Our dealers keep hearing the same thing from hospitals: nurses lose hours walking medicine and samples round the building. I want a self-driving cabinet with four separately locked doors and a touch screen, about 1,000 a year. It carries 40 kg in all through a 10-hour shift, on 24 V. Each compartment takes a box 160 wide, 380 deep and 220 mm high, and now and then two of them must become one for a box 320 wide. The doors open and shut by themselves, because hands are full. A hand at the free edge must stop one with 15 N or less, and an open door has to survive 100 N of leaning. With no power they stay locked, and a key opens them.

It lives among beds and lifts. It should do 1 m/s, turn on the spot in a 750 mm passage, stay under 1,150 mm so people see over it, and cross 15 mm lift sills from rest. On a 7 degree ramp it must climb, stop, and stand still even if the battery dies. It must see whatever is in its way up to its own height. It gets wiped and splashed, so IP43. The stop button has to cut wheels and doors whatever the software is doing. It charges from our present dock: 29.4 V, 4 A, two sprung pins 26 mm apart that press up 25 mm above the floor, 41 mm in from the robot's docking end.

Dealers' technicians load it into vans and service it on the ward, so aim for 55 kg empty, and let them change the battery from outside with hand tools. It has to cost us about €5,500 to build, without a fortune in tooling.

The designer's answer:

The boxes and the passage set the outline. Four bays in one column would stand on a 316 mm base at 267 mm a tier, which is 1,384 mm before any screen, so I go two by two. Each bay is 178 wide, 249 high and 425 mm deep. A 6 mm divider pulls out and leaves 362 mm. With the screen on top the robot is about 1,020 mm high, and over the bumpers it is 518 x 488 mm.

To turn on the spot I put two driven wheels at half length. The farthest bumper corner is then 327 mm from the turning centre, a circle of 653 mm. A fixed axle near the doors with one steered wheel would sweep about 900 mm.

**Grip over sills and down ramps**

I reckon with 100 kg laden, its centre about 440 mm up and 5 mm toward the doors; that is an estimate. For worn sills I size the castors for 18 mm. The pair at the door end carries about 290 N. A 100 mm wheel meets the edge at an angle whose cosine is 32/50, so it asks 290 x 1.2 = 350 N. The two hub motors give 2 x 17.5 N m / 0.085 m = 412 N at their peak. Castors of 75 mm would ask 476 N, so all four are 100 mm.

Pulling 350 N at a friction of 0.7 takes 500 N on the drive wheels. Springs that pressed them down that hard would leave some 80 N of the empty robot on its four castors. So each drive wheel shares a rocker with a leading castor. The pivot lies 70 mm ahead of the axle and 62 mm behind that castor's contact as it trails, which gives the wheel 62/132 = 47% of the rocker's load, and this grows with the payload. The pull acts 85 mm below the pivot and presses the wheels down by another 350 x 85/132 = 225 N. Together that is about 550 N, and the grip asked is 0.64.

The 7 degree ramp asks 981 x sin 7° x 0.085 = 10 N m. The motors are rated at 16 N m together, and so are their spring-applied brakes, which close without current. A yellow T-handle frees them for pushing.

Free rockers have a price: in braking, the frame can tip over their pins. That starts at 75/(440 - 85) = 0.21 g, or 2.1 m/s2, while the brakes give 188 N / 100 kg = 1.9. A hydraulic strut on each rocker's tail therefore damps it lightly in travel and shuts in braking, downhill and at rest. The robot then stands on its leading castors and tips at about 137/440 = 0.31 g.

The rocker is folded from 4.76 mm S355 steel. The wheel stands 51 mm outboard of its web, so the folded roof runs back past the axle to keep the web from twisting. Each hub's 6002 bearings see a few hundred newtons, against a static rating of over 2 kN.

**Doors that leave the bays free**

Outside hinges catch dirt and bed sheets, and straight arms from a hidden axis would cross the bay. I use gooseneck arms that reach round the side rib and swing under the bay's floor and over its ceiling. At 100 N down on the free edge, play in the hinges can leave one arm with all of it. Over at most 51 mm, on a section of 16 x 4.76 mm, that is 84 MPa; 5052-H32 yields near 190.

A 1.5 N m gear motor on the hinge axis turns each door through a clutch that slips at 2 N m, which is 10 N pushed square on the free edge, 202 mm out. The motor carries none of the door's weight. Its main load is the foam seals: two strips of 174 x 8 mm at a mean lever of 112 mm, squeezed by a third. Only about 2 mm of their width meets the edge of a deck or ceiling. The soft EPDM tape I have chosen is rated at 8 kPa, which on 2 x 174 x 2 mm asks 0.6 N m; the foam dragged down beside the edge adds to that.

The lock's bolt is square, sprung shut and deadlocked, so a wire through the seam can't cam it back. A coil draws it. Two key cylinders at the leading end pull the bolts by cord, one for each tier. A shut door bars the divider, so nobody reaches a locked bay through an open one.

**What is folded, formed and moulded**

At 1,000 a year and this price, structure comes from laser-cut, folded sheet: a 4.76 mm base plate, a 3 mm top plate, and a cabin of decks and uprights joined by blind rivets. A welded frame would need fixtures and straightening. The roof deck has no shelf load, so it is aluminium: 368 x 428 x 1.9 mm is 0.30 litre, and saves about 1.5 kg high up.

The largest shells, the base hood and the top, are vacuum formed in ABS on cheap tools and then routed. The far cover is formed too. Moulds go where edges must be sharp or screws need bosses: door skins, ribs, sill, skirt, lintel, wheel covers, head and the stop button's dish. The lower tier is the upper one turned over, so two skin moulds make four doors, and the door frames and hinge brackets are shared likewise. Motors, castors, struts, locks, sensors, computers and the battery are bought.

**Sight, water and wires**

A lidar looks through a slot between base and cabin with 270 degrees free, so the cabin stands on four legs. One depth camera tilts up 30 degrees; with 25 degrees more of view it sees 185 + 600 x tan 55° = 1,040 mm high at 0.6 m from its lens. The door end backs onto the dock, and its only obstacle sensor is the bumper's switch.

Water that gets in at the door seams falls into a gutter in the sill and leaves by two hoses through the base plate. Leads climb through grommets and run up the side gaps. Hood, apron and top are wired on the bench, and each parts from the frame at one plug. The stop button's two contacts each open one of two drive relays in series, and each also cuts the doors' supply.

The chassis is built first, with both rockers complete. The cabin is riveted aside and bolted to its legs; doors, ribs and shells follow. The battery goes in last. It slides on two runners high enough to pass the leading castors however they stand, through a hatch with four screws.

**Check against the brief**

- 40 kg: met at 20 kg a tier, the load I allow each shelf. Set down in mid-span, it bends the 1.9 mm S355 sheet to 200 x 368/4 / (428 x 1.9²/6) = 71 MPa, against a yield of 355.
- Box sizes: met; 232 mm stays clear between the divider's rails for 220, and the bays' 178 or 362 x 425 mm take 160 or 320 x 380.
- Ten hours: missed. 24 V x 15 Ah / 36 W is 10 h with nothing in reserve, and the computers, sensors, screen and lights alone are rated at 36 W; wheels, brakes and valves come on top. I expect about 8 at best. It needs at least a 20 Ah pack, which turns 8 h into 10.7 but is longer and about 1 kg heavier. That allows 48 W on average, so the draw over a whole shift must be known before the pack is chosen. Runners to match would lie in the leading castors' swing, so its seat has to be worked out.
- Stopping a door by hand: met, 10 N against 15 once it is off its seals. As it opens, they push along with 0.6 N m, which makes 2.6/0.202 = 13 N before the foam beside the edges; the clutch's final setting waits on a measurement of that. Self-closing: 0.6 N m against the motor's 1.5, before what the foam beside the edges adds; to be tested. How well a lap of 2 mm seals is to be tested too.
- 100 N on an open door: the arms hold it downward; sag, about 2 mm by estimate, and the hinge brackets are to be tested. So are the two stop screws: pushed past its end, the door loads each with 100 x 202/21/2 = 480 N.
- Locked without power, opened by key: met, though one key frees both doors of a tier; the buyer has to say whether that will do.
- Speed: met, 135 rpm on 170 mm tyres is 1.2 m/s against 1. Turning: met, 653 mm in 750. Height: met, about 1,020 mm against 1,150.
- Sills: the force is there; grip is to be tested. The drive wheels' own climb from rest asks the most: on 15 mm the edge lies at an angle whose cosine is 70/85, which takes a friction of 0.69. On a wet floor it will need a run-up; will the buyer accept that?
- Ramp: torque met, 16 N m against 10, also with a dead battery. Nose up, the drive wheels carry about 320 N, so climbing and standing ask a friction of 120/320 = 0.38; wet floors must be tried. Stopping downhill: missed with 40 kg stowed toward the leading end, where the drive wheels may slide; otherwise to be tested. So heavy goods go amid the bays or toward the doors. Load cells under the cabin's legs must keep it off ramps when they don't; the cells' fit under the screwed legs and the limit have to be worked out.
- Seeing its own height: met ahead, from 0.6 m; missed at its sides as it turns, and when it backs onto the dock, where it only feels. Both sides and the door end need depth cameras that run as it turns or backs; their places have to be worked out. Stop button: met by wiring. Dock: met, with contacts 26 mm apart, 25 mm above the floor and 41 mm in from the bumper's face.
- IP43: missed at the corners of the door seals and on the open underside. The corners need soft moulded lips, and the base's electrics closed boxes; the lips' shape beside the arms and the boxes' heat have to be worked out.
- 55 kg: missed; I estimate about 59 kg, and 61 with what is added here. Lighter, it would tip more easily: will the buyer accept 61, or 57 with the battery out for lifting?
- Battery from outside: met with two hex keys; the pack's 86 x 72 mm passes the hatch's 92 x 133.
- €5,500: not costed. Folded sheet, formed shells and shared door moulds serve it, but twelve injection moulds, two for the bumpers and those for the lips remain, and they aren't costed either. All this must be priced before a mould is ordered.

One more weak spot: I estimate that a level push of about 80 N at the screen can tip the empty robot. That needs a test before dealers get it. Feet under both bumpers must catch it, yet clear sills, ramps and the dock; their height and places have to be worked out.

Not yet in the model that follows:

- the feet, load cells and cameras, without which it can't be released;
- the larger battery, lips and boxes, which only trials on dry floors can do without.

design.py (build123d, millimetres) builds the pieces and their assembly, and ends with product, the parts list, where each made piece names the folder of its shop programs. Its other words: bodies: what moves as one, the first standing still; joins: how the copies of a body hold; joints: a tree, each at 0 in the pose drawn; stops: copies that meet at the end of a range; loops: pins that close a linkage; rolls: how it runs on the floor; cables: drawn only; order: each copy with the way it comes from, and how far; show: about six seconds of the product at work; along: threaded on before the wire is fixed; bends: pressed aside as the other moves; carries: the load of its use; yearly: how many are made in a year; spec: the ratings, loads, sizes and flows of such a product; drives: what moves each axis; tools: tool points with their payload. Part 1 of 5:

FILE: design.py
"""Four-door hospital delivery robot. The doors face -y; the far end, with the lidar slot, leads in travel."""
import functools
import math

from build123d import *

# Stock
THIN, MEDIUM, PLATE, HEAVY = 1.9, 2.28, 3.04, 4.76  # steel and aluminium sheet
WALL = 2.5  # moulded shells
PANEL = 3  # heat-bent sheet
DRAFT, INSIDE_R = 1, 0.7
SEAM = 0.5
CLEAR = {2: 2.6, 3: 3.4, 4: 4.5, 5: 5.5, 6: 6.6}  # clearance holes
PILOT = {2.9: 2.3, 3.5: 2.8, 4.2: 3.3}  # pilot holes of screws for plastics
STANDOFF_HOLE = {3: 4.2, 4: 7.1}
RIVET_HOLE, STUD_HOLE = 4.1, 5
CLINCH = {4: (5.4, 7.9, 2), 6: (8.7, 11, 4)}  # self-clinching nuts: hole, across, high
SIDES = (1, -1)
UP, DOWN, FRONT, FAR, RIGHT, LEFT = (0, 0, 1), (0, 0, -1), (0, -1, 0), (0, 1, 0), (1, 0, 0), (-1, 0, 0)

# Base
BASE_Z = 46
BASE_R, APRON_R = 88, 66  # corners of the far end and of the door end
HOOD_HALF, HOOD_END, HOOD_WALL = 232.5, 251, 2.7
HOOD_SHOULDER_Z, HOOD_TOP, HOOD_SHOULDER, HOOD_BLEND = 218, 252, 28, 14
APRON_HALF, APRON_END, BASE_SEAM_Z = 230, 250, 200
SLOT_END_Y, SLOT_TOP, SHUT_OFF = -60, 284, 3  # edges on which the mould's halves shut lean 3 degrees
BUMPER_HALF, BUMPER_END, BUMPER_Z, BUMPER_TOP, BUMPER_START, BUMPER_LEDGE = 244, 259, 43, 65, 102, 18
RIBBON_T, RIBBON_Z, RIBBON_LEAD = 2.5, 49, (52, 58)  # ribbon switches behind the bumpers
ARCH_R, ARCH_FACE_R, ARCH_PANEL_R, ARCH_Z, ARCH_HIGH, ARCH_BOTTOM = 101, 80, 71, 104, 11, 50
ARCH_SCREWS = [(-45, 165), (45, 165), (60, 82)]
STOP_Z, STOP_DISH, STOP_SUNK = 162, 62, 31
STOP_FLOOR, STOP_TAB_W, STOP_WINDOW = 2, 56, (32, 41)  # a steel fork behind the dish takes the blow
BEACON_XS, BEACON_Z, BEACON_D = (-12, 0, 12), 118, 4  # the eyes of the dock's beacon receiver
HOOD_CUT = (76, 80, 12)  # half width, far end and corner of the opening round the cabin's legs
DAM_IN, DAM_OUT, DAM_H = 1.8, 4.2, 3  # a rubber dam round that opening
HATCH_HALF, HATCH_ZS, HATCH_R, HATCH_SCREW_X, HATCH_SCREW_ZS = 46, (69, 202), 8, 58, (85, 165)  # the opening for the battery
RIVET_NUT_HOLE, RIVET_NUT_HEAD = 6, 1
BLOCK, BLOCK_H, BLOCK_END_X, BLOCK_SIDE_Y = 14, 16, 38, 112  # screw blocks bonded into the shells

# Cabin
CABIN_HALF, DOOR_Y, CABIN_R = 222, -222, 45
CORNER_X, CORNER_Y = CABIN_HALF - CABIN_R, DOOR_Y + CABIN_R
TIER, SPLIT_Z, DOOR_GAP, DOOR_SEAM_Y, DOOR_CORNER = 267, 583, 2, -157, 20
SILL_TOP, DOOR_TOP = SPLIT_Z - TIER, SPLIT_Z + TIER
DOOR_MID = (SPLIT_Z - TIER / 2, SPLIT_Z + TIER / 2)
SILL_SIDE_TOP = 298
SILL_FLARE = [(200, 1), (208, 0.96), (216, 0.82), (224, 0.62), (232, 0.41), (240, 0.23), (248, 0.09), (256, 0.02)]  # height, share of the way from cabin to base
SILL_LUG_X, SILL_LUG_Y, SILL_LUG_Z, SILL_LUG_T, SILL_LUG_W = 100, -234.5, 190, 2.5, 60
WING_X, WING_Y, WING_Z, WING_TAB_W, BACKING_X = 213.2, -112, 267, 12, 225  # tabs that hold the sill's ends and back the apron's
GUTTER_Y, GUTTER_DEEP, GUTTER_FALL = -195, 6, 1  # catches what runs off the floor deck or in at the seam, and falls to both ends
DRAIN_X, DRAIN_Y, SPIGOT_D, SPIGOT_BORE, SPIGOT_Z = 195, -206, 7.6, 4.5, 288
HOSE, HOSE_Z, HOSE_L = (7, 10), 44, 256  # hoses lead it past the electrics and through the base plate
TOP_SEAM_Z = 869
RIB_FOOT_Y, RIB_HEAD_Y = -12, 88
RIB_WINDOWS = [[(-93, 650), (-22, 650), (8, 808), (-93, 808)], [(-93, 415), (-61, 415), (-25, 600), (-93, 600)]]
RIB_LUGS, RIB_LOCATOR = [(-98, 877), (65, 877), (-98, 289)], 3.2  # a close hole and two slots set the seam to the doors
BLUE_HALF, BLUE_END, BLUE_R, BLUE_TOP = 208, 229, 88, 856.5
BLUE_FRONT_Y, BLUE_INNER_X = -101, 112
BLUE_SCREWS = [(-45, 835), (20, 835), (-45, 625), (-28, 430)]
SKIRT_END, SKIRT_HIGH, SKIRT_LOW, SKIRT_RAMP_Y = 232, 404, 361, 8
FAR_COVER_HALF, FAR_COVER_WALL, FAR_COVER_X, FAR_COVER_HOLE = 126, 2.5, 90, 4
TOP_END, TOP_RIM_Z, TOP_WALL, TOP_BLEND = 240, 889.5, 2.5, 10
CROWN_FOOT, CROWN_TOP = (911, 146, 220), (951, 94, 180)  # height, half width, far end
BROW_Z, BROW_THICK, BROW_SCREW, BROW_HOLE = 857, 12, (150, 185), 4
STREAK_FROM_Y, STREAK_TO_Y, STREAK_V, STREAK_THICK = -120, 182, 7, 2
STRIP_Y, STRIP_L, STRIP_W, STRIP_T, LIGHT_SLOT = 30, 280, 4, 2, (270, 3.175)

# Head, in its own frame: u across, v up the slope, w out of the glass
HEAD_Y, HEAD_Z, HEAD_TILT = -124, 981, 25
HEAD_HALF, HEAD_CHIN, HEAD_BROW, HEAD_R, HEAD_CHIN_R = 148, -146, 94, 12, 26
BEZEL_DEEP, BACK_BAND, HEAD_DEEP = 17, 14, 42
GLASS_W, GLASS_H, GLASS_T = 276, 168, 2.3
LCD_W, LCD_H, LCD_T = 229, 149, 5  # 10.1 inch panel
BEZEL_SCREWS = [(u, v) for u in (-127, 127) for v in (-55, 55)]  # from behind
NECK_HALF, NECK_FROM, NECK_TO, NECK_CABLE_V, NECK_CABLE = 70, -84, 6, -40, 24
NECK_SCREWS, NECK_BOSS = [(u, v) for u in (-38, 38) for v in (-15, -65)], 11  # from inside the top cover
TABLET_V, TABLET_W = 38, -24  # middle and underside of the display computer
TABLET_SCREWS = [(u, v) for u in (-54, 54) for v in (3, 55)]
READER_W, READER_H, READER_L, READER_PITCH = 80, 19, 22, 68
HEAD = Location((0, HEAD_Y, HEAD_Z), (HEAD_TILT, 0, 0))
NECK = HEAD * Pos(0, 0, -HEAD_DEEP)

# Running gear
WHEEL_D, TYRE_W, TYRE_X = 170, 45, 179
AXLE_Z = WHEEL_D / 2
WHEEL_X, AXLE_X, AXLE_THREAD, AXLE_FLATS = 170, 153, 14, 11  # the motor's inner side and the axle's shoulder, with the brake between them
BRAKE_D = 95
CASTOR_X, CASTOR_Y = 115, 158
CASTOR_D, CASTOR_W, CASTOR_TREAD, CASTOR_H, CASTOR_TRAIL = 100, 50, 17, 122, 24  # all four climb an 18 mm step from rest
CASTOR_PLATE, CASTOR_HOLES, CASTOR_SWING = 60, 46, 79
CASTOR_FOOT, CASTOR_FOOT_HOLE, CASTOR_BRACKET_W = 97, (91, 22), 66
CASTORS = [(s * CASTOR_X, -CASTOR_Y) for s in SIDES]
# Each drive wheel shares a rocker with a leading castor and takes 47% of its load, so grip grows with the payload
LEAD_X, LEAD_Y, LEAD_SHIFT = 105, 156, (-3, 2)  # the leading castors, and how far they move as they rock
LEADS = [(s * LEAD_X, LEAD_Y) for s in SIDES]
ROCKER_Y, ROCK_UP, ROCK_DOWN, CHEEK_X, CHEEK_R = 70, 6, 5, 104, 12  # the pivot lies at the axle's height
ROCKER_ROOF_Y, ROCKER_ROOT_R = -18, 2.5  # the roof runs back past the axle and keeps the web from twisting
PIN_D, PIN_PLAY, PIN_TIGHT, PIN_COLLAR, PIN_FLOAT = 14, 0.06, 0.05, 2, 0.3
ROCKER_POST_T, ROCKER_POST_W, ROCKER_POST_Y, ROCKER_POST_PITCH = 19.05, 38.1, 73, 22
DOWEL_D, DOWEL_L, DOWEL_OUT, DOWEL_PITCH, DOWEL_PLAY = 5, 12, 4, 27, 0.1  # two dowels under each post set its wheel's toe; the play leaves room for the zinc
BUFFER_X, BUFFER_Y, BUFFER_D, BUFFER_T, BUFFER_STEM, BUFFER_HEAD = 126, -36, 25.4, 5, 10, 4  # rubber rings end the rocker's travel
BUSH_FLANGE = 1
# A strut damps each rocker in travel, so lightly that its wheel follows the floor. Downhill, in braking and at rest it bars the frame from dipping, so that the robot then stands on its leading castors
STRUT_Y, STRUT_ZS, STRUT_D, STRUT_ROD, STRUT_STROKE = -58, (95, 200), 22, 8, 32
STRUT_EYE, STRUT_PIN, STRUT_HOLE, STRUT_TAB_W = 8, 12, 6.1, 20
STRUT_GROOVE, STRUT_FREE = 0.8, 2  # its bypass ends just past the level place, so a shut strut never holds its wheel off a flat floor

# Chassis
BASE_TOP = BASE_Z + HEAVY
POST_D, POST_L, LEG_L, POST_THREAD, POST_CHAMFER = 19.05, 164, 79, 17, 0.5
POSTS = [(sx * 190, sy * 102) for sx in SIDES for sy in SIDES] + [(0, -138)]
DECK_Z = BASE_TOP + POST_L  # underside of the top plate
DECK_TOP = DECK_Z + PLATE
TOP_PLATE_HALF, TOP_PLATE_FRONT, TOP_PLATE_END = 203, -212, 205
WHEEL_NOTCH, WHEEL_NOTCH_R = 84, 15  # the notch follows the tyre, and leaves a wide web toward the castor's opening
BAR_X, BAR_L, BAR_T, BAR_H, BAR_PITCH = 102, 92, 9.525, 15.875, 70  # flat bar behind the leading bumper
BEAM_Z, BEAM_W, BEAM_YS, BEAM_PLAY, SKIRT_SCREW_X = DECK_TOP + LEG_L, 54, (-87, 65), 0.2, 100
LEGS = [(s * x, y) for x, y in zip((168, 62), BEAM_YS) for s in SIDES]
BATTERY_L, BATTERY_W, BATTERY_H, BATTERY_Y, BATTERY_PLAY, BATTERY_PAD, BATTERY_PAD_W = 222, 86, 72, -5, 0.5, 2, 30  # it slides out toward the far end, over the castors' wheels
RUNNER_X, RUNNER_W, RUNNER_H, RUNNER_L, RUNNER_SCREW_Y, RUNNER_THREAD = 30, 11.112, 44.45, BATTERY_L + 1, 85, 10
BATTERY_Z, BATTERY_STOP_H, BATTERY_SCREW_Z = BASE_TOP + RUNNER_H, 40, RUNNER_H - 10  # a straight driver reaches the stop's screws through the hatch
STRAP_W, STRAP_YS, STRAP_SCREW_X, STRAP_FOOT = 31.75, (-60, 50), 56, 63
RELEASE_Z, RELEASE_STROKE, RELEASE_TURN, RELEASE_HOLE, RELEASE_FLANGE = 306, 12, 90, 14, 34  # on the floor deck's far flange, reached through the skirt
KEY_X, KEY_D, KEY_FLATS, KEY_L, CORD_Y = 55, 16, 14, 40, 112  # a keyed cylinder for each tier's locks, beside the brakes' pull
SPLITTER_D, SPLITTER_L, SPLITTER_IN = 13.4, 50, 6  # one cord passes the pull's nut; it is hooked into a splitter that stands in a grommet of the top plate
PLUG_W, PLUG_H, PLUG_L, PLUG_PLAY = 30, 11, 24, 0.15  # the plugs at which hood, apron and top come off
HOOD_PLUG_Y, HOOD_PLUG_Z, APRON_PLUG, TOP_PLUG = 214, 195, (45, -175), (120, -30)
DOCK_Y, DOCK_W, DOCK_L, DOCK_H, DOCK_R, DOCK_CHAMFER = -211, 54, 38, 20, 6, 2
DOCK_PITCH, DOCK_CONTACT_Y, DOCK_SCREW_Y = 26, -7, 11
CONTACT_D, CONTACT_H, CONTACT_L, CONTACT_THREAD, CONTACT_SHANK = 14, 3, 32, 14, (7, 16)
CONTACT_BORE = CONTACT_SHANK[0] + 0.2
LIDAR_Y, LIDAR_PITCH, LIDAR_CAP = 165, 46, 46
CAMERA_X, CAMERA_Y, CAMERA_Z, CAMERA_PITCH, CAMERA_LENSES = 104, 217, 186, 45, (-25, 0, 25)
CAMERA_TILT, TILTED_Y, TILTED_DOWN, TILTED_WINDOW_Z = 30, 189, 52, 194  # the left camera looks up, and sees the robot's full height from 0.6 m
CAMERA_WINDOW, CAMERA_WINDOW_T = (78, 26), 2
SONARS, SONAR_Z, SONAR_D = (-130, -84, 84, 130), 126, 20
SWITCH_X, SOCKET_X, SWITCH_Z = 90, 124, 157
DRIVER_Y, COMPUTER_Y, CASE_L, CASE_W, CASE_H, CASE_SCREW = -52, 56, 150, 76, 36, (82, 26)
IMU_PITCH = 34
BOARD_T, BOARD_LIFT, BOARD_INSET = 1.6, 10, 5
POWER_BOARD, POWER_BOARD_AT = (160, 110), (-70, -122)
DOOR_BOARD, DOOR_BOARD_AT = (100, 80), [(68, -122), (0, -100)]  # lower tier on the top plate, upper tier on the roof
GROMMET_HOLE, GROMMET_BORE, PLUG_HOLE = 20, 13, 13
GROMMETS = [(-130, -198), (-44, -198), (-72, -198), (-100, 0), (-52, 0), (52, 0), (100, 0), (55, 150), (0, CORD_Y)]

# Cabin frame
BAY_DEEP, BAY_H, BAY_HALF = 425, 249, 181
DIVIDER_T, DIVIDER_PLAY = 6, 0.6  # its edge stands behind both doors, so that either one, shut, bars it
FRAME_Y = -204  # the decks' front edge, and the inside of the doors
LINER_HALF, LINER_END, LINER_R = BAY_HALF + PANEL, FRAME_Y + BAY_DEEP + PANEL, 62
LINER_GAP = 1  # over each liner, filled with sealant: the rivets alone space the decks
FLOORS = [z - BAY_H / 2 for z in DOOR_MID]
ROOF_Z = FLOORS[1] + BAY_H
ROOF_TOP = ROOF_Z + THIN
DECK_FLANGE, CEILING_T = 22, 2
BOND, BEAD_L = 0.5, 190  # ceiling and rails grow more than the decks in the warm, and are bonded elastically
RIVET_ZS, RIVET_PITCH = (SPLIT_Z - 270, SPLIT_Z, SPLIT_Z + 270), 24
SIDE_FLANGE, FRONT_FLANGE_HALF, FAR_FLANGE_HALF = (-111, 150), 98, 115
UPRIGHT_TOP, UPRIGHT_X = 885, LINER_HALF + PLATE
FRONT_UPRIGHT_W, REAR_UPRIGHT_W = 48, 50
LINER_SCREW_YS, LINER_SCREW_ZS = (-80, 65), (45, BAY_H - 45)
RAIL_H, RAIL_WALL, RAIL_L, LIGHT_CHANNEL_W = 8, 1.7, 410, 8
RAIL_W = DIVIDER_T + DIVIDER_PLAY + 2 * RAIL_WALL
SEAL_T, SEAL_W, SEAL_L, SEAL_X = 6, 8, 174, 91
BRIDGE_HALF, BRIDGE_FOOT, BRIDGE_FROM, BRIDGE_TO, TONGUE_HALF = 70, 92, -75, 125, 54
BRIDGE_RIVETS = [(s * 83, y) for s in SIDES for y in (-45, 110)]
TOP_SCREWS = [(s * 50, y) for y in (-8, 112) for s in SIDES]
FISHEYE_Y, FISHEYE_D, FISHEYE_PITCH = 95, 16, 30
FISHEYE_SEAL = (24, 3.2)
SPEAKER_U, SPEAKER_V, SPEAKER, SPEAKER_CUT, SPEAKER_PITCH = 38, 23, (70, 40), (56, 28), (62, 32)  # on the top's far flank
LINTEL_SCREWS = [(s * 83, -188) for s in SIDES]

# Door mechanism: sizes hold for an upper door, about its middle height; the lower tier is the same turned over
HINGE_X, HINGE_Y, DOOR_SWING = 203, -129, 100
ARM_Z, ARM_REACH, ARM_ROOT, ARM_EYE, ARM_LEAD, ARM_THROAT = 132.8, 51, 50, 13, 3, 18  # the arms swing under the bay's floor and over its ceiling
WEB_Y, WEB_HALF, WEB_FROM_X, WEB_BEND_R = FRAME_Y - 4, 126.5, 1.5, 6  # the frame's inner face; it squeezes the foam seal by a third
DOOR_RIM_Y = WEB_Y - HEAVY - SEAM
DOOR_BEVEL, RIB_BREAK = 34, 0.8  # the skin's edge is bevelled inside along its path, and the rib's is broken
SKIN_SCREWS, SKIN_LOCATOR = [(x, z) for x in (30, 150) for z in (-85, 85)], 3.1  # the two holes on the hinge's side locate the skin
PILE_W, PILE_H = 4.7, 4  # a pile strip closes the seam between two doors
FLAP_T, FLAP_ROOT, FLAP_LIP, FLAP_LEAN, FLAP_L, FLAP_FROM = 0.8, 8, 8, 0.6, 242, 5  # a rubber flap closes each door's side seam from behind
PIVOT_D, PIVOT_L, PIVOT_BORE = 8, 20, 10
EAR_Z, EAR_R, EAR_WEB = 126.9, 14, (-116, -86)
THRUST_WASHER = (8.2, 18, 1)  # between the two doors of a side: the upper one's lower arm rests on it
HINGE_SCREW_Y, HINGE_SCREW_ZS, TIP_RELIEF = -99.5, (-112, -92, 92, 112), (5.5, 0.8)
DOOR_STOP_REACH, DOOR_STOP_D = 21, 7  # the arms open against the heads of two cap screws
HUB_BORE, HUB_PLAY, HUB_L, HUB_THREAD, HUB_FLATS, HUB_SPIGOT, HUB_SET_Z = 14, 0.06, 23, 10, 8, 11, -18
HUB_D, HUB_BAR, HUB_JOURNAL = 18, 19.05, 2 * (ARM_Z - HEAVY - EAR_Z) + PLATE  # hub and arm hold the ear between them; its bush has the flange on top
CLUTCH_D, CLUTCH_FROM, CLUTCH_TO, CLUTCH_SET_Z = 25, 6.5, 30, 11  # over the gear motor's face
MOTOR_Z = ARM_Z - HEAVY - HUB_L - CLUTCH_TO - 1  # the gear motor's face
MOTOR_D, MOTOR_L, MOTOR_BOSS, MOTOR_PCD, MOTOR_HOLE, MOTOR_SHAFT = 28, 90, 16, 22, 3.2, 6
BRACKET_SCREW_Y, BRACKET_SCREW_ZS = -98, (-18, -36)
LOCK_X, LOCK_Y, LOCK_PITCH, BOLT, BOLT_STROKE = 32, -178, 20, (9, 8), 8
LOCK_LIFT, LOCK_PLATE, LOCK_STANDOFF = 12, (69, -191, -143), (62, (-182, -150))  # the locks hang clear of the bays, on blind standoffs
TONGUE_W, TONGUE_END, STRIKE, STRIKE_SHIFT = 22, -148, (12, 9.2), 0.5  # the bolt's slot: 0.1 of play toward open, 1.1 toward shut
SENSOR_Y, SENSOR_D, SENSOR_SCREW, SENSOR_GAP = -156, 12, 14, 1.8  # of 3.2 assured; it sees the tongue only once this has passed the bolt


def tan(degrees):
    return math.tan(math.radians(degrees))


def level(z):
    return Plane.XY.offset(z)


def across(x):
    """The plane at x, sketched in y and z."""
    return Plane.YZ.offset(x)


def facing(y):
    """The plane at y, sketched in x and z; it extrudes toward -y."""
    return Plane.XZ.offset(-y)


def both(x, y):
    return [(x, y), (-x, y)]


def grid(x, y, at=(0, 0)):
    return [(at[0] + sx * x, at[1] + sy * y) for sx in SIDES for sy in SIDES]


def board_holes(size, at=(0, 0)):
    return grid(size[0] / 2 - BOARD_INSET, size[1] / 2 - BOARD_INSET, at)


def slab(x0=-600, x1=600, y0=-600, y1=600, z0=-600, z1=1200):
    return Solid.make_box(x1 - x0, y1 - y0, z1 - z0, Plane((x0, y0, z0)))


def circles(plane, *groups):
    """A sketch of holes; each group is a diameter and its centres."""
    with BuildSketch(plane) as sketch:
        for d, centres in groups:
            with Locations(*centres):
                Circle(d / 2)
    return sketch.sketch


def outline(plane, corners, radius=0, grow=0):
    """A polygon, grown all round; a corner may bring a radius of its own as a third number."""
    points = [Vector(*c[:2]) for c in corners]
    hand = math.copysign(1, sum(a.cross(b).Z for a, b in zip(points, points[1:] + points[:1])))
    moved, radii = [], []
    for k, p in enumerate(points):
        a, b = (p - points[k - 1]).normalized(), (points[(k + 1) % len(points)] - p).normalized()
        moved.append(p + Vector(a.Y + b.Y, -a.X - b.X) * (hand * grow / (1 + a.dot(b))))
        r = corners[k][2] if len(corners[k]) > 2 else radius
        radii.append(r and r + grow * math.copysign(1, hand * a.cross(b).Z))
    with BuildSketch(plane) as sketch:
        Polygon(*(moved if hand > 0 else moved[::-1]), align=None)
        for p, r in zip(moved, radii):
            if r > 0:
                fillet(sketch.vertices().sort_by_distance(p)[0], r)
    return sketch.sketch


def patch(plane, x0, x1, y0, y1, radius=0, grow=0):
    return outline(plane, [(x0, y0), (x1, y0), (x1, y1), (x0, y1)], radius, grow)


def plan(z, half, front, far, r_front, r_far=None):
    """A rounded outline seen from above."""
    r_far = r_far or r_front
    return outline(level(z), [(-half, front, r_front), (half, front, r_front), (half, far, r_far), (-half, far, r_far)])


def hull(rows, blends=(), ruled=True):
    """A solid through plans; blends round the edge that runs along a row: (row, radius)."""
    with BuildPart() as body:
        loft([plan(*row) for row in rows], ruled=ruled)
        for k, radius in blends:
            fillet([e for e in body.edges() if all(abs((e @ t).Z - rows[k][0]) < 1e-4 for t in (0, 0.5, 1))], radius)
    return body.part


def folded(plane, points, t, radius=None):
    """The section of a bent sheet: points run along one face, and the sheet lies to their left."""
    radius = radius or t
    ps = [Vector(*p) for p in points]
    ways = [(b - a).normalized() for a, b in zip(ps, ps[1:])]
    near, far = [], []
    for p, a, b in zip(ps, ways[:1] + ways, ways + ways[-1:]):
        q, turn = p + Vector(-a.Y - b.Y, a.X + b.X) * (t / (1 + a.dot(b))), round(a.cross(b).Z, 6)
        near.append((p.X, p.Y, turn and radius + t * (turn > 0)))
        far.append((q.X, q.Y, turn and radius + t * (turn < 0)))
    return outline(plane, near + far[::-1])


def flanged(flat, t, flanges, radius=None):
    """A flat with square bends and their reliefs. Each flange: the middle of its outer corner, the ways out and up, its width and height."""
    with BuildPart() as sheet:
        add(flat)
        for at, out, up, width, high in flanges:
            plane = Plane(origin=at, x_dir=out, z_dir=Vector(out).cross(Vector(up)))
            extrude(patch(plane, -3 * t, 2 * t, -t, 2 * t), width / 2 + 1.25 * t, both=True, mode=Mode.SUBTRACT)
            extrude(folded(plane, [(-3 * t, 0), (0, 0), (0, high)], t, radius), width / 2, both=True)
    return sheet.part


def bore(d, deep, thread=None, thread_deep=0):
    """A drilled hole that runs down from z = 0, with its point; tapped at its mouth."""
    mouth = [(thread / 2, 0), (thread / 2, -thread_deep), (d / 2, -thread_deep)] if thread else [(d / 2, 0)]
    return turned([(0, 0), *mouth, (d / 2, -deep), (0, -deep - d / 2 / tan(59))])


def aim(point, way):
    """A place at a point, with its z along a way."""
    return Plane(origin=point, z_dir=way).location


def turned(profile):
    """A solid of revolution about z from (radius, z) corners."""
    with BuildPart() as body:
        revolve(outline(Plane.XZ, profile), Axis.Z)
    return body.part


def boss(plane, centres, d, high, screw=None, deep=None):
    """Drafted bosses whose ends lie in the plane and whose roots lie against its normal; cored for a screw."""
    core = [(PILOT[screw] / 2, 0), (PILOT[screw] / 2 - deep * tan(0.6), -deep), (0, -deep)] if screw else [(0, 0)]
    one = turned([*core, (0, -high), (d / 2 + high * tan(DRAFT), -high), (d / 2, 0)])
    return [plane.location * Pos(*c) * one for c in centres]


def mirrored(part):
    with BuildPart() as other:
        add(mirror(part, Plane.YZ, mode=Mode.PRIVATE))
    return other.part


# ---------------------------------------------------------------- base shells
HOOD_WALL_AT = Location((0, HOOD_END, BASE_Z), (DRAFT, 0, 0)) * Plane((0, 0, -BASE_Z), (-1, 0, 0), (0, 1, 0)).location  # on the far wall, z outward
ARCH_AT = Location((HOOD_HALF, 0, BASE_Z), (0, -DRAFT, 0)) * Plane((0, 0, -BASE_Z), (0, 1, 0), (1, 0, 0)).location  # on the right wall, z outward
HATCH_SCREWS = [p for z in HATCH_SCREW_ZS for p in both(HATCH_SCREW_X, z)]


@functools.cache
def hood_body(wall=0, bottom=BASE_Z - 1):
    """The whole base tub, less a wall; the hood is its far part."""
    slope = math.degrees(math.atan2(HOOD_SHOULDER, HOOD_TOP - HOOD_SHOULDER_Z))
    shoulder_z = HOOD_SHOULDER_Z - wall * tan((slope + DRAFT) / 2)
    lean = lambda z: (z - BASE_Z) * tan(DRAFT) + wall
    insets = [(bottom, lean(bottom)), (shoulder_z, lean(shoulder_z)), (HOOD_TOP - wall, lean(shoulder_z) + (HOOD_TOP - wall - shoulder_z) * tan(slope))]
    return hull([(z, HOOD_HALF - d, d - HOOD_END, HOOD_END - d, BASE_R - d) for z, d in insets], [(1, HOOD_BLEND - wall), (2, HOOD_BLEND - wall)])


def hood_holes():
    """Each drilled hole of the hood: its place on the outside, z outward, and its diameter."""
    far = [(u - CAMERA_X, CAMERA_Z, 14) for u in CAMERA_LENSES] + [(u + CAMERA_X, TILTED_WINDOW_Z, 20) for u in CAMERA_LENSES] + [(x, SONAR_Z, SONAR_D) for x in SONARS]
    far += [(-SWITCH_X, SWITCH_Z, 19.05), (-SOCKET_X, SWITCH_Z, 12.2), (-RIBBON_LEAD[0], RIBBON_LEAD[1], 4)] + [(u, z, RIVET_NUT_HOLE) for u, z in HATCH_SCREWS]
    holes = [(HOOD_WALL_AT * Pos(u, z), d) for u, z, d in far]
    return holes + [(Rot(0, 0, 90 - 90 * s) * ARCH_AT * Pos(s * y, z), CLEAR[3]) for s in SIDES for y, z in ARCH_SCREWS]


def hood_opening(grow=0):
    """Runs out toward the doors, so that the hood slides off past the legs and the lidar; the skirt's fence hides it."""
    half, end, corner, slot = HOOD_CUT[0] + grow, HOOD_CUT[1] + grow, HOOD_CUT[2], LIDAR_CAP / 2 + 2 + grow
    right = [(half, SLOT_END_Y - 10), (half, end, corner + grow), (slot, end, corner - grow)]
    with BuildSketch(level(HOOD_TOP)) as opening:
        add(outline(Plane.XY, right + [(slot, LIDAR_Y), (-slot, LIDAR_Y)] + [(-c[0], *c[1:]) for c in right[::-1]]))
        with Locations((0, LIDAR_Y)):
            Circle(slot)
    return opening.sketch


def make_base_hood():
    with BuildPart() as hood:
        add(hood_body())
        add(hood_body(HOOD_WALL, BASE_Z - 2), mode=Mode.SUBTRACT)
        add(slab(y0=SLOT_END_Y, z0=BASE_Z), mode=Mode.INTERSECT)
        extrude(hood_opening(), -2 * HOOD_WALL, mode=Mode.SUBTRACT)
        extrude(patch(facing(HOOD_END), -HATCH_HALF, HATCH_HALF, *HATCH_ZS, HATCH_R), 3 * HOOD_WALL, mode=Mode.SUBTRACT)
        for place, d in hood_holes():
            with Locations(place):
                Cylinder(d / 2, 4 * HOOD_WALL, mode=Mode.SUBTRACT)
    return hood.part


def make_hood_dam():
    """Keeps what runs over the hood's top out of its opening, and closes the gap round the lidar"""
    with BuildPart() as dam:
        extrude(hood_opening(DAM_OUT), DAM_H)
        extrude(hood_opening(-DAM_IN), DAM_H, mode=Mode.SUBTRACT)
        add(slab(y0=SLOT_END_Y), mode=Mode.INTERSECT)
    return dam.part


def make_battery_hatch():
    """Covers the battery's plug and fuse; z = 0 lies on its rivet nuts"""
    with BuildPart() as hatch:
        extrude(patch(Plane.XY, -HATCH_SCREW_X - 7, HATCH_SCREW_X + 7, BUMPER_TOP + SEAM, HATCH_ZS[1] + 9, HATCH_R), THIN)
        extrude(circles(Plane.XY, (CLEAR[4] + 0.5, HATCH_SCREWS)), THIN, mode=Mode.SUBTRACT)
    return hatch.part


def make_hatch_seal():
    """Over and beside the opening; its lower side drains"""
    with BuildPart() as seal:
        for grow, mode in ((7, Mode.ADD), (1, Mode.SUBTRACT)):
            extrude(patch(Plane.XY, -HATCH_HALF, HATCH_HALF, BASE_Z, HATCH_ZS[1], HATCH_R, grow), 1.5 * RIVET_NUT_HEAD, mode=mode)
        add(slab(y0=HATCH_ZS[0]), mode=Mode.INTERSECT)
    return seal.part


def make_camera_window():
    with BuildPart() as window:
        extrude(patch(Plane.XY, -CAMERA_WINDOW[0] / 2, CAMERA_WINDOW[0] / 2, -CAMERA_WINDOW[1] / 2, CAMERA_WINDOW[1] / 2, 4), -CAMERA_WINDOW_T)
    return window.part


def make_base_apron():
    end = SLOT_END_Y - SEAM
    with BuildPart() as apron:
        extrude(folded(level(BASE_Z), [(-APRON_HALF, end), (-APRON_HALF, -APRON_END), (APRON_HALF, -APRON_END), (APRON_HALF, end)], PANEL, APRON_R - PANEL), BASE_SEAM_Z - SEAM - BASE_Z)
        extrude(circles(facing(-APRON_END), (STOP_DISH + 0.4, [(0, STOP_Z)]), (BEACON_D, [(x, BEACON_Z) for x in BEACON_XS])), 2 * PANEL, both=True, mode=Mode.SUBTRACT)
        extrude(circles(facing(-APRON_END), (4, [RIBBON_LEAD])), 2 * PANEL, both=True, mode=Mode.SUBTRACT)
    return apron.part


def make_stop_bezel():
    """The dish that sinks the stop button behind the bumper's line; z = 0 lies on the apron."""
    rim, floor = STOP_DISH / 2, 22
    with BuildPart() as bezel:
        add(turned([(11.15, -STOP_SUNK), (floor, -STOP_SUNK, 3), (rim - 2, 1.2, 2), (rim + 3, 1.2, 0.8), (rim + 3, 0), (rim, 0), (rim - 0.1, -PANEL),
                    (floor + 1.6, -STOP_SUNK - STOP_FLOOR, 4), (11.15, -STOP_SUNK - STOP_FLOOR)]))  # 22.3 hole of IEC 60947-5-1
    return bezel.part


def arch(w, radius, bottom):
    with BuildSketch(level(w)) as sketch:
        with BuildLine():
            Polyline((-radius, ARCH_Z), (-radius, bottom), (radius, bottom), (radius, ARCH_Z))
            ThreePointArc((radius, ARCH_Z), (0, ARCH_Z + radius), (-radius, ARCH_Z))
        make_face()
    return sketch.sketch


def wheel_cover_body(wall=0, past=0):
    land = 1
    flare = (ARCH_R - ARCH_FACE_R) / (ARCH_HIGH - land)
    inset = wall * math.hypot(1, flare)
    rows = [(w, ARCH_R - inset - (w - land) * flare) for w in (-past if wall else land, ARCH_HIGH - wall)]
    with BuildPart() as body:
        loft([arch(w, r, ARCH_BOTTOM + wall + w * tan(5)) for w, r in ([] if wall else [(0, ARCH_R + 0.1)]) + rows], ruled=True)
        fillet(body.edges().group_by(Axis.Z)[-1], WALL + INSIDE_R - wall)
        sunk = [arch(w, ARCH_PANEL_R + 0.4 * wall + w + wall - ARCH_HIGH, ARCH_BOTTOM + 16 - 0.4 * wall - w - wall + ARCH_HIGH) for w in (ARCH_HIGH - wall - 1.5, ARCH_HIGH - wall + 1)]
        loft(sunk, ruled=True, mode=Mode.SUBTRACT)
    return body.part


def make_wheel_cover():
    """Right side; z = 0 lies on the hood's wall."""
    with BuildPart() as cover:
        add(wheel_cover_body())
        add(wheel_cover_body(WALL, 1), mode=Mode.SUBTRACT)
        add(boss(Plane((0, 0, 0), (1, 0, 0), (0, 0, -1)), [(y, -z) for y, z in ARCH_SCREWS], 6, ARCH_HIGH - WALL, 2.9, ARCH_HIGH - WALL - 0.8))
    return cover.part


def make_left_wheel_cover():
    return mirrored(make_wheel_cover())


def rim_screws(half, end, wall, radius, way):
    """Screws round one end of the base: four in the shell's blocks, then two at the corners for the bumper."""
    corner = (radius - 10.5) / math.sqrt(2) - radius
    return both(BLOCK_END_X, way * (end - wall - BLOCK / 2)) + both(half - wall - BLOCK / 2, way * BLOCK_SIDE_Y) + both(half + corner, way * (end + corner))


HOOD_SCREWS = rim_screws(HOOD_HALF, HOOD_END, HOOD_WALL + (BLOCK_H + HEAVY) * tan(DRAFT), BASE_R, 1)
APRON_SCREWS = rim_screws(APRON_HALF, APRON_END, PANEL, APRON_R, -1)
BLOCK_SCREWS, BUMPER_SCREWS = HOOD_SCREWS[:4] + APRON_SCREWS[:4], HOOD_SCREWS[4:] + APRON_SCREWS[4:]


def make_screw_block():
    with BuildPart() as block:
        extrude(patch(Plane.XY, -BLOCK / 2, BLOCK / 2, -BLOCK / 2, BLOCK / 2), BLOCK_H)
        Cylinder(PILOT[4.2] / 2, 3 * BLOCK, mode=Mode.SUBTRACT)
    return block.part


def grown(z, half, end, radius, by):
    return plan(z, half + by, -end - by, end + by, radius + by)


def castor_openings():
    """The room in which the castors swivel and rock."""
    with BuildSketch() as room:
        with Locations(*both(LEAD_X, LEAD_Y + sum(LEAD_SHIFT) / 2)):
            SlotCenterToCenter(LEAD_SHIFT[1] - LEAD_SHIFT[0], 2 * CASTOR_SWING, rotation=90)
        with Locations(*CASTORS):
            Circle(CASTOR_SWING)
    return room.sketch


def bumper(half, end, radius, screws):
    """Rubber strip round the far end, with a ledge that is screwed under the base plate. Its upstand folds in on a ribbon switch."""
    with BuildPart() as strip:
        extrude(plan(BUMPER_Z, BUMPER_HALF, -BUMPER_END, BUMPER_END, radius + 5), BUMPER_TOP - BUMPER_Z)
        fillet(strip.edges().group_by(Axis.Z)[0], 6)
        fillet(strip.edges().group_by(Axis.Z)[-1], 4)
        extrude(grown(BASE_Z, half, end, radius, 0.2), BUMPER_TOP, mode=Mode.SUBTRACT)
        extrude(grown(RIBBON_Z - 0.2, half, end, radius, RIBBON_T + 0.2), BUMPER_TOP, mode=Mode.SUBTRACT)
        extrude(grown(0, half, end, radius, -BUMPER_LEDGE), BUMPER_TOP, mode=Mode.SUBTRACT)
        add(slab(y0=BUMPER_START), mode=Mode.INTERSECT)
        extrude(circles(Plane.XY, (CLEAR[4], screws)), BASE_Z, mode=Mode.SUBTRACT)
    return strip.part


def make_far_bumper():
    with BuildPart() as strip:
        add(bumper(HOOD_HALF, HOOD_END, BASE_R, HOOD_SCREWS))
        extrude(castor_openings(), BASE_Z, mode=Mode.SUBTRACT)
    return strip.part


def make_door_end_bumper():
    with BuildPart() as strip:
        add(bumper(APRON_HALF, APRON_END, APRON_R, [(-x, -y) for x, y in APRON_SCREWS]))
        extrude(circles(Plane.XY, (2 * CASTOR_SWING, both(CASTOR_X, CASTOR_Y))), BASE_Z, mode=Mode.SUBTRACT)
    return strip.part


def bumper_switch(half, end, radius, shell):
    """A ribbon switch, stuck round the far end of a shell"""
    with BuildPart() as switch:
        extrude(grown(RIBBON_Z, half, end, radius, RIBBON_T), BUMPER_TOP - RIBBON_Z - 1)
        add(shell, mode=Mode.SUBTRACT)
        add(slab(y0=BUMPER_START + 3), mode=Mode.INTERSECT)
    return switch.part


def make_far_bumper_switch():
    return bumper_switch(HOOD_HALF, HOOD_END, BASE_R, hood_body())


def make_door_end_bumper_switch():
    return bumper_switch(APRON_HALF, APRON_END, APRON_R, hull([(z, APRON_HALF, -APRON_END, APRON_END, APRON_R) for z in (BASE_Z, BUMPER_TOP)]))


# ---------------------------------------------------------------- cabin shells
# The door surround is parted into sill, ribs and lintel, each moulded without slides
@functools.cache
def sill_body(wall=0):
    """The flare from the base up to the doors, less a wall."""
    rows = []
    for z, share in [(BASE_SEAM_Z - 8, 1), *SILL_FLARE, *((z, 0) for z in range(264, SILL_TOP + 8, 8))]:
        d = wall * (1 + 0.6 * share * (1 - share)) + (z - SILL_TOP) * tan(DRAFT) * (1 - share) + (z - BASE_SEAM_Z) * tan(DRAFT) * share
        mix = lambda cabin, base: cabin + (base - cabin) * share - d
        rows.append((z, mix(CABIN_HALF, APRON_HALF), -mix(-DOOR_Y, APRON_END), 100, mix(CABIN_R, APRON_R), 20))
    return hull(rows, ruled=False)


def sill_lug(x):
    """A plate that hangs behind the apron."""
    low, high = SILL_LUG_Z - 8, SILL_FLARE[-3][0]
    with BuildPart() as lug:
        loft([patch(level(z), x - SILL_LUG_W / 2, x + SILL_LUG_W / 2, SILL_LUG_Y - SILL_LUG_T, SILL_LUG_Y, grow=(z - SILL_LUG_Z) * tan(0.6)) for z in (low, high)], ruled=True)
        add(sill_body(WALL / 2).fuse(slab(z1=BASE_SEAM_Z + 2, y0=-APRON_END + 2 * WALL, y1=0, x0=-CORNER_X + 30, x1=CORNER_X - 30)), mode=Mode.INTERSECT)
    return lug.part


THRESHOLD_Z = SILL_TOP - DOOR_GAP / 2


def seam_y(z):
    """The sill's end, at a height."""
    return SLOT_END_Y - (z - BASE_SEAM_Z) * tan(SHUT_OFF)


def sill_outline(top=THRESHOLD_Z):
    """The sill seen from the side: it steps down under each rib."""
    step, end = CORNER_Y - SEAM, SLOT_END_Y - SEAM
    corners = [(-300, BASE_SEAM_Z), (end, BASE_SEAM_Z), (seam_y(SILL_SIDE_TOP) - SEAM, SILL_SIDE_TOP), (step, SILL_SIDE_TOP), (step - (top - SILL_SIDE_TOP) * tan(SHUT_OFF), top), (-300, top)]
    with BuildPart() as room:
        extrude(outline(across(0), corners), 300, both=True)
    return room.part


DRAINS = both(DRAIN_X, DRAIN_Y)


def gutter(wall=0):
    """All that lies over the gutter's floor and before its back wall, grown by a wall."""
    reach, top, high = 300, SILL_TOP + 8, THRESHOLD_Z - GUTTER_DEEP - wall
    low, lean = high - reach * tan(GUTTER_FALL), lambda z: GUTTER_Y + wall + (z - THRESHOLD_Z) * tan(DRAFT)
    with BuildPart() as room:
        extrude(outline(facing(0), [(-reach, low), (0, high), (reach, low), (reach, top), (-reach, top)]), reach)
        extrude(outline(across(0), [(-reach, low), (lean(low), low), (lean(top), top), (-reach, top)]), reach, both=True, mode=Mode.INTERSECT)
    return room.part


def gutter_rim(wall=WALL):
    """The room inside the sill's outer wall, drafted for the gutter."""
    rows = [(z, wall + (THRESHOLD_Z - z) * tan(DRAFT)) for z in (SILL_SIDE_TOP, SILL_TOP + 8)]
    return hull([(z, CABIN_HALF - d, DOOR_Y + d, 0, CABIN_R - d) for z, d in rows])


def drain(d, lean):
    """A cone that stands on a spigot's end and runs up into the gutter."""
    high = THRESHOLD_Z - GUTTER_DEEP - SPIGOT_Z
    return [Pos(*at, SPIGOT_Z) * turned([(0, 0), (d / 2, 0), (d / 2 + high * tan(lean), high), (0, high)]) for at in DRAINS]


def sill_moulding():
    with BuildPart() as sill:
        add(sill_body() & sill_outline())
        add((sill_body(WALL) & slab(z1=THRESHOLD_Z - WALL)) - gutter(WALL), mode=Mode.SUBTRACT)
        add(drain(SPIGOT_D, 0.5))
        add([gutter() & gutter_rim(), *drain(SPIGOT_BORE, 0.5)], mode=Mode.SUBTRACT)
        extrude(plan(THRESHOLD_Z - 2 * WALL, LINER_HALF + 12, GUTTER_Y + WALL, 0, 10), 3 * WALL, mode=Mode.SUBTRACT)
        add([sill_lug(s * SILL_LUG_X) for s in SIDES])
    return sill.part


def make_sill():
    with BuildPart() as sill:
        add(sill_moulding())
        extrude(circles(facing(SILL_LUG_Y), (CLEAR[4], both(SILL_LUG_X, SILL_LUG_Z))), 4, both=True, mode=Mode.SUBTRACT)
    return sill.part


LINTEL_Z = DOOR_TOP + DOOR_GAP / 2


def lintel_body(wall=0):
    """The cabin's front between the doors and the top cover, less a wall."""
    top, end = TOP_SEAM_Z - SEAM - wall, CORNER_Y - SEAM
    with BuildPart() as body:
        add(hull([(z, CABIN_HALF - d, DOOR_Y + d, 100, CABIN_R - d) for z, d in ((LINTEL_Z, wall), (top, wall + (top - LINTEL_Z) * tan(DRAFT)))]))
        extrude(outline(across(0), [(end, LINTEL_Z), (200, LINTEL_Z), (200, LINTEL_Z + 20), (end - 20 * tan(SHUT_OFF), LINTEL_Z + 20)]), 300, both=True, mode=Mode.SUBTRACT)
    return body.part


def make_lintel():
    top = TOP_SEAM_Z - SEAM
    with BuildPart() as lintel:
        add(lintel_body())
        add(lintel_body(WALL), mode=Mode.SUBTRACT)
        extrude(circles(level(top), (CLEAR[3], LINTEL_SCREWS)), -2 * WALL, mode=Mode.SUBTRACT)
        extrude(patch(level(top), -LOCK_PLATE[0] - 4, LOCK_PLATE[0] + 4, FRAME_Y, 0, 6), -2 * WALL, mode=Mode.SUBTRACT)  # room for the upper locks
    return lintel.part


def door_body(wall=0, back=DOOR_SEAM_Y - DOOR_GAP / 2):
    """Right door about its middle height, drafted along y."""
    half, deep = (TIER - DOOR_GAP) / 2, (DOOR_SEAM_Y - DOOR_Y) / 2
    side = CABIN_HALF - wall
    with BuildPart() as body:
        extrude(outline(Plane.XY, [(-20, DOOR_Y + wall), (side - (DOOR_SEAM_Y - DOOR_Y - wall) * tan(DRAFT) + 0.4, DOOR_Y + wall, CABIN_R - wall),
                                   (side + (back - DOOR_SEAM_Y) * tan(DRAFT) + 0.4, back), (-20, back)]), TIER, both=True)
        loft([patch(facing(y), DOOR_GAP / 2, 300, -half, half, grow=(y - DOOR_Y - deep) * tan(0.6) - wall) for y in (DOOR_Y - 1, back + 1)], ruled=True, mode=Mode.INTERSECT)
        if wall == WALL:
            fillet([e for e in body.edges() if e.center().Y < CORNER_Y - 1 and (abs(e.center().Z) > half - wall - 1 or e.center().X < 10)], INSIDE_R)
    return body.part


DOOR_EDGE_Y = DOOR_SEAM_Y - DOOR_GAP / 2


def behind_rims():
    """All that lies behind the door's rims, which run out before the hinge."""
    corners = [(-60, DOOR_RIM_Y), (CORNER_X + 19, DOOR_RIM_Y), (CORNER_X + 38, CORNER_Y - 16), (CABIN_HALF - WALL - 1.5, CORNER_Y), (CABIN_HALF - WALL - 0.4, DOOR_EDGE_Y), (300, DOOR_EDGE_Y), (300, 0), (-60, 0)]
    with BuildPart() as room:
        extrude(outline(Plane.XY, corners), TIER, both=True)
    return room.part


def make_door_skin_a():
    """Upper right; turned over, lower left."""
    half, edge = (TIER - DOOR_GAP) / 2, DOOR_EDGE_Y
    with BuildPart() as skin:
        add(door_body())
        add(door_body(WALL, edge + 1), mode=Mode.SUBTRACT)
        add(behind_rims(), mode=Mode.SUBTRACT)
        extrude(outline(across(0), [(DOOR_Y - 1, -TIER), (edge, -TIER), (edge, half + 0.3, DOOR_CORNER), (CORNER_Y - 9, half + 0.3), (DOOR_Y - 1, half + 1)]), 300, mode=Mode.INTERSECT)
        beyond = [(edge, -TIER), (edge + 10, -TIER), (edge + 10, half + 5), (CORNER_Y - 9, half + 5), (CORNER_Y - 9, half + 0.3), (edge, half + 0.3, DOOR_CORNER)]
        loft([outline(across(CABIN_HALF - d), [(c[0] - d * tan(DOOR_BEVEL), *c[1:]) for c in beyond]) for d in (-1, 3 * WALL)], ruled=True, mode=Mode.SUBTRACT)
        seat = facing(WEB_Y - HEAVY)
        add(boss(Plane(seat.origin, (1, 0, 0), (0, 1, 0)), [(x, -z) for x, z in SKIN_SCREWS], 6, seat.origin.Y - DOOR_Y - 1.5, 2.9, seat.origin.Y - DOOR_Y - WALL))
        for z in (-40, 40):  # ribs
            loft([patch(facing(y), WALL + 0.5, CORNER_X - 5, z - t / 2, z + t / 2) for y, t in ((DOOR_Y + 1.5, 1.5), (DOOR_Y + 9, 1.2))], ruled=True)
    return skin.part


def make_door_skin_b():
    return mirrored(make_door_skin_a())


RIB_CORNERS = [(CORNER_Y - 30, SILL_SIDE_TOP + SEAM), (seam_y(SILL_SIDE_TOP), SILL_SIDE_TOP + SEAM), (seam_y(SLOT_TOP), SLOT_TOP), (RIB_FOOT_Y, SLOT_TOP), (RIB_HEAD_Y, TOP_SEAM_Z - SEAM), (CORNER_Y - 30, TOP_SEAM_Z - SEAM)]
RIB_BACK = BLUE_HALF + 0.3

def rib_body(wall=0, back=RIB_BACK):
    """Right rib with its windows, less a wall."""
    face = CABIN_HALF - wall
    with BuildPart() as body:
        loft([outline(across(x), RIB_CORNERS, 0, (RIB_BACK - x) * tan(DRAFT) - wall) for x in (back, face)], ruled=True)
        for window in RIB_WINDOWS:
            loft([outline(across(x), window, 7, wall + (x - CABIN_HALF) * tan(5)) for x in (back - 1, face + 1)], ruled=True, mode=Mode.SUBTRACT)
        edges = body.faces().sort_by(Axis.X)[-1].edges()
        fillet([e for e in edges if SILL_TOP < e.center().Z < DOOR_TOP and e.center().Y > DOOR_SEAM_Y], 3.5 - wall)
    return body.part


CUP_R, CUP_WALL, RIB_CUP, SKIRT_CUP = 7.5, 2, RIB_BACK + WALL - UPRIGHT_X, BEAM_Z - SLOT_TOP


def cup(deep, wall=0):
    """A pocket that takes a shell's screw in to the frame; along z from the frame's face."""
    return turned([(0, wall), (CUP_R - wall, wall), (CUP_R - wall + deep * tan(DRAFT), deep + bool(wall)), (0, deep + bool(wall))])


def make_side_rib():
    with BuildPart() as rib:
        add(rib_body())
        add(rib_body(WALL, RIB_BACK - 1), mode=Mode.SUBTRACT)
        add(slab(y0=CORNER_Y), mode=Mode.INTERSECT)
        doorway = ((RIB_BACK, 0), (CABIN_HALF - RIB_BREAK, 0), (CABIN_HALF + RIB_BREAK, 2 * RIB_BREAK))
        loft([patch(across(x), DOOR_Y - 50, DOOR_SEAM_Y, SILL_TOP, DOOR_TOP, DOOR_CORNER + DOOR_GAP / 2, DOOR_GAP / 2 + grow) for x, grow in doorway], ruled=True, mode=Mode.SUBTRACT)
        for y, z in RIB_LUGS:  # hidden by the top cover and the sill
            root = TOP_SEAM_Z - 2 if z > SPLIT_Z else SILL_SIDE_TOP + 2
            extrude(patch(across(RIB_BACK), y - 11, y + 11, *sorted((root, z + math.copysign(CUP_R + 1.5, z - SPLIT_Z))), 1), WALL)
            add(across(UPRIGHT_X).location * Pos(y, z) * cup(RIB_CUP))
            add(across(UPRIGHT_X).location * Pos(y, z) * cup(RIB_CUP, CUP_WALL), mode=Mode.SUBTRACT)
        with BuildSketch(across(UPRIGHT_X)):
            with Locations(RIB_LUGS[0]):
                Circle(RIB_LOCATOR / 2)
            with Locations(Pos(RIB_LUGS[1]), Location(RIB_LUGS[2], 90)):
                SlotOverall(6, RIB_LOCATOR)  # these take up the moulding's shrinkage
        extrude(amount=WALL, mode=Mode.SUBTRACT)
        add(boss(Plane((BLUE_HALF, 0, 0), (0, 1, 0), (-1, 0, 0)), [(y, -z) for y, z in BLUE_SCREWS], 6, CABIN_HALF - BLUE_HALF - 1.5, 2.9, CABIN_HALF - BLUE_HALF - WALL))
    return rib.part


def make_left_side_rib():
    return mirrored(make_side_rib())


def skirt_line(lift=0):
    """All that lies above the skirt's sloping rim."""
    ramp_end = BLUE_END - BLUE_R - 2
    corners = [(-400, SKIRT_HIGH), (SKIRT_RAMP_Y, SKIRT_HIGH), (ramp_end, SKIRT_LOW), (400, SKIRT_LOW), (400, 1000), (-400, 1000)]
    with BuildPart() as above:
        extrude(outline(across(0), [(y, z + lift) for y, z in corners]), 400, both=True)
    return above.part


def make_blue_panel():
    with BuildPart() as panel:
        extrude(folded(level(SLOT_TOP), [(BLUE_HALF, BLUE_FRONT_Y), (BLUE_HALF, BLUE_END), (BLUE_INNER_X, BLUE_END)], PANEL, BLUE_R - PANEL), BLUE_TOP - SLOT_TOP)
        add(skirt_line(SEAM), mode=Mode.INTERSECT)
        extrude(circles(across(BLUE_HALF), (3.8, BLUE_SCREWS)), -PANEL, mode=Mode.SUBTRACT)
    return panel.part


def make_left_blue_panel():
    return mirrored(make_blue_panel())


SKIRT_SCREWS = [p for y in BEAM_YS for p in both(SKIRT_SCREW_X, y)]
SKIRT_TONGUE = (SKIRT_SCREW_X + 14, BEAM_YS[0] - 12)
FENCE = [(CABIN_HALF - 4, SLOT_END_Y + 3), (95, SLOT_END_Y + 3), (80, 85), (27, LIDAR_Y - 28)]  # leaves the lidar 270 degrees
FENCE += [(-x, y) for x, y in FENCE[::-1]]


def skirt_body(wall=0, top=SKIRT_HIGH + 1):
    rows = [(z, wall + (SKIRT_HIGH - z) * tan(DRAFT)) for z in (SLOT_TOP + wall, top)]
    return hull([(z, BLUE_HALF - d, -350, SKIRT_END - d, 20, BASE_R - d) for z, d in rows], [(0, 6 - wall)])


def skirt_reach():
    """How far forward the skirt runs: to the slot's end, with a tongue under the front beam."""
    front = [(300, SLOT_END_Y + SEAM), (SKIRT_TONGUE[0], SLOT_END_Y + SEAM, 4), (*SKIRT_TONGUE, 8)]
    corners = front + [(-c[0], *c[1:]) for c in front[::-1]] + [(-300, 300), (300, 300)]
    with BuildPart() as room:
        loft([outline(level(z), corners, 0, (SLOT_TOP - z) * tan(SHUT_OFF)) for z in (SLOT_TOP - 1, SKIRT_HIGH + 1)], ruled=True)
    return room.part


def skirt_moulding():
    """The tray under the far end of the cabin: its floor is the lidar slot's ceiling."""
    with BuildPart() as skirt:
        add(skirt_body())
        add(skirt_body(WALL, SKIRT_HIGH + 2), mode=Mode.SUBTRACT)
        add(skirt_line(), mode=Mode.SUBTRACT)
        add(skirt_reach(), mode=Mode.INTERSECT)
        walls = []
        for z, t in ((HOOD_TOP + DAM_H + 0.5, 1.3), (SLOT_TOP + 1, 2.1)):  # the fence that closes the slot behind the lidar
            line = [(x - math.copysign(20 - (z - HOOD_TOP) * tan(1), x) if abs(x) > 200 else x, y) for x, y in FENCE]
            walls.append(ribbon(level(z), line, t))
        loft(walls, ruled=True)
        add([aim((x, y, BEAM_Z), DOWN) * cup(SKIRT_CUP - 1) for x, y in SKIRT_SCREWS])
        add([aim((x, y, BEAM_Z), DOWN) * cup(SKIRT_CUP, CUP_WALL) for x, y in SKIRT_SCREWS], mode=Mode.SUBTRACT)
        extrude(circles(level(BEAM_Z), (CLEAR[4], SKIRT_SCREWS)), -WALL, mode=Mode.SUBTRACT)
        extrude(circles(level(SLOT_TOP), (POST_D + 1.95, LEGS[2:]), (RELEASE_HOLE, [(0, CORD_Y)])), WALL, mode=Mode.SUBTRACT)
    return skirt.part


RELEASES = [(x, RELEASE_Z) for x in (-KEY_X, 0, KEY_X)]  # upper locks, brakes, lower locks


def make_skirt():
    with BuildPart() as skirt:
        add(skirt_moulding())
        extrude(circles(facing(SKIRT_END), (RELEASE_HOLE, RELEASES)), 3 * WALL, mode=Mode.SUBTRACT)
    return skirt.part


def ribbon(plane, points, t):
    """A thin wall's section about a line."""
    ps = [Vector(*p) for p in points]
    ways = [(b - a).normalized() for a, b in zip(ps, ps[1:])]
    sides = [[p + Vector(-a.Y - b.Y, a.X + b.X) * (s * t / 2 / (1 + a.dot(b))) for p, a, b in zip(ps, ways[:1] + ways, ways + ways[-1:])] for s in SIDES]
    return outline(plane, [(p.X, p.Y) for p in sides[0] + sides[1][::-1]])


FAR_COVER_IN = LINER_END - THIN + 12  # on its standoffs
FAR_COVER_ZS = (SPLIT_Z - 0.5, ROOF_Z + 8)
FAR_COVER_SCREWS = both(FAR_COVER_X, FAR_COVER_ZS[0]) + both(FAR_COVER_X, FAR_COVER_ZS[1])
FAR_COVER_AT = Plane((0, BLUE_END + 0.2, 0), LEFT, FAR).location
FAR_COVER_HIGH = FAR_COVER_IN + FAR_COVER_WALL - FAR_COVER_AT.position.Y


def far_cover_body(wall=0, past=0):
    """A shallow pan, z outward from the blue panels; its top runs on past the trim line."""
    rows = [(z, z + wall * math.sqrt(2)) for z in (-past, FAR_COVER_HIGH - wall)]
    return hull([(z, FAR_COVER_HALF - d, SKIRT_LOW + SEAM + d, BLUE_TOP + 40 - d, 24 - d) for z, d in rows], [(1, 7 - wall)])


def make_far_cover():
    with BuildPart() as cover:
        add(far_cover_body())
        add(far_cover_body(FAR_COVER_WALL, 1), mode=Mode.SUBTRACT)
        extrude(patch(Plane.XY, -FAR_COVER_HALF, FAR_COVER_HALF, SKIRT_LOW + SEAM, BLUE_TOP + 40, 24, -0.4), 20, mode=Mode.INTERSECT)  # the trim line
        add(slab(y0=0, y1=BLUE_TOP), mode=Mode.INTERSECT)
        extrude(circles(Plane.XY, (FAR_COVER_HOLE, FAR_COVER_SCREWS)), 20, mode=Mode.SUBTRACT)
    return cover.part


def slope_y(z, wall=0):
    """Where the top's front slope, on which the head sits, crosses a height."""
    on = (NECK * Pos(0, 0, -wall)).position
    return on.Y + (z - on.Z) / tan(HEAD_TILT)


FLANK = math.degrees(math.atan2(CROWN_TOP[0] - CROWN_FOOT[0], CROWN_FOOT[1] - CROWN_TOP[1]))
FAR_FLANK = math.degrees(math.atan2(CROWN_TOP[0] - CROWN_FOOT[0], CROWN_FOOT[2] - CROWN_TOP[2]))
FLANK_AT = Location((CROWN_FOOT[1], 0, CROWN_FOOT[0]), (0, FLANK, 0)) * Rot(0, 0, 90)  # on the right flank: x along the robot, y up the slope, z outward
FAR_FLANK_AT = Location((0, CROWN_FOOT[2], CROWN_FOOT[0]), (-FAR_FLANK, 0, 0)) * Rot(0, 0, 180)
LIGHT_SLOT_X = (FLANK_AT * Pos(0, STREAK_V)).position.X  # under each light guide


@functools.cache
def top_body(wall=0, bottom=TOP_SEAM_Z):
    """Rim, shoulder and raised centre, less a wall."""
    rim_z, foot_z, top_z = TOP_RIM_Z - 0.7 * wall, CROWN_FOOT[0] - 0.9 * wall, CROWN_TOP[0] - wall
    side = lambda z: CROWN_FOOT[1] - (z - CROWN_FOOT[0]) / tan(FLANK) - wall / math.sin(math.radians(FLANK))
    far = lambda z: CROWN_FOOT[2] - (z - CROWN_FOOT[0]) / tan(FAR_FLANK) - wall / math.sin(math.radians(FAR_FLANK))
    lean = lambda z: wall + (z - TOP_SEAM_Z) * tan(3)
    rows = [(bottom, CABIN_HALF - lean(bottom), DOOR_Y + lean(bottom), TOP_END - lean(bottom), CABIN_R - lean(bottom)),
            (rim_z, CABIN_HALF - lean(rim_z), slope_y(rim_z, wall), TOP_END - lean(rim_z), CABIN_R - lean(rim_z)),
            (foot_z, side(foot_z), slope_y(foot_z, wall), far(foot_z), 30 - 0.6 * wall),
            (top_z, side(top_z), slope_y(top_z, wall), far(top_z), 24 - 0.5 * wall)]
    return hull(rows, [(1, TOP_BLEND - wall), (3, TOP_BLEND - wall)])


def top_holes():
    """Each drilled hole of the top cover: its place on the outside, z outward, and its diameter."""
    holes = [(NECK * Pos(u, v), 4) for u, v in NECK_SCREWS] + [(NECK * Pos(0, NECK_CABLE_V), NECK_CABLE)]
    holes += [(Pos(x, y, CROWN_TOP[0]), CLEAR[4] + 0.5) for x, y in TOP_SCREWS] + [(Pos(0, FISHEYE_Y, CROWN_TOP[0]), FISHEYE_D + 1)]
    return holes + [(FAR_FLANK_AT * Pos(s * SPEAKER_U + u, SPEAKER_V + v), 4.5) for s in SIDES for u in range(-20, 21, 8) for v in (-8, 0, 8)]  # speaker grille
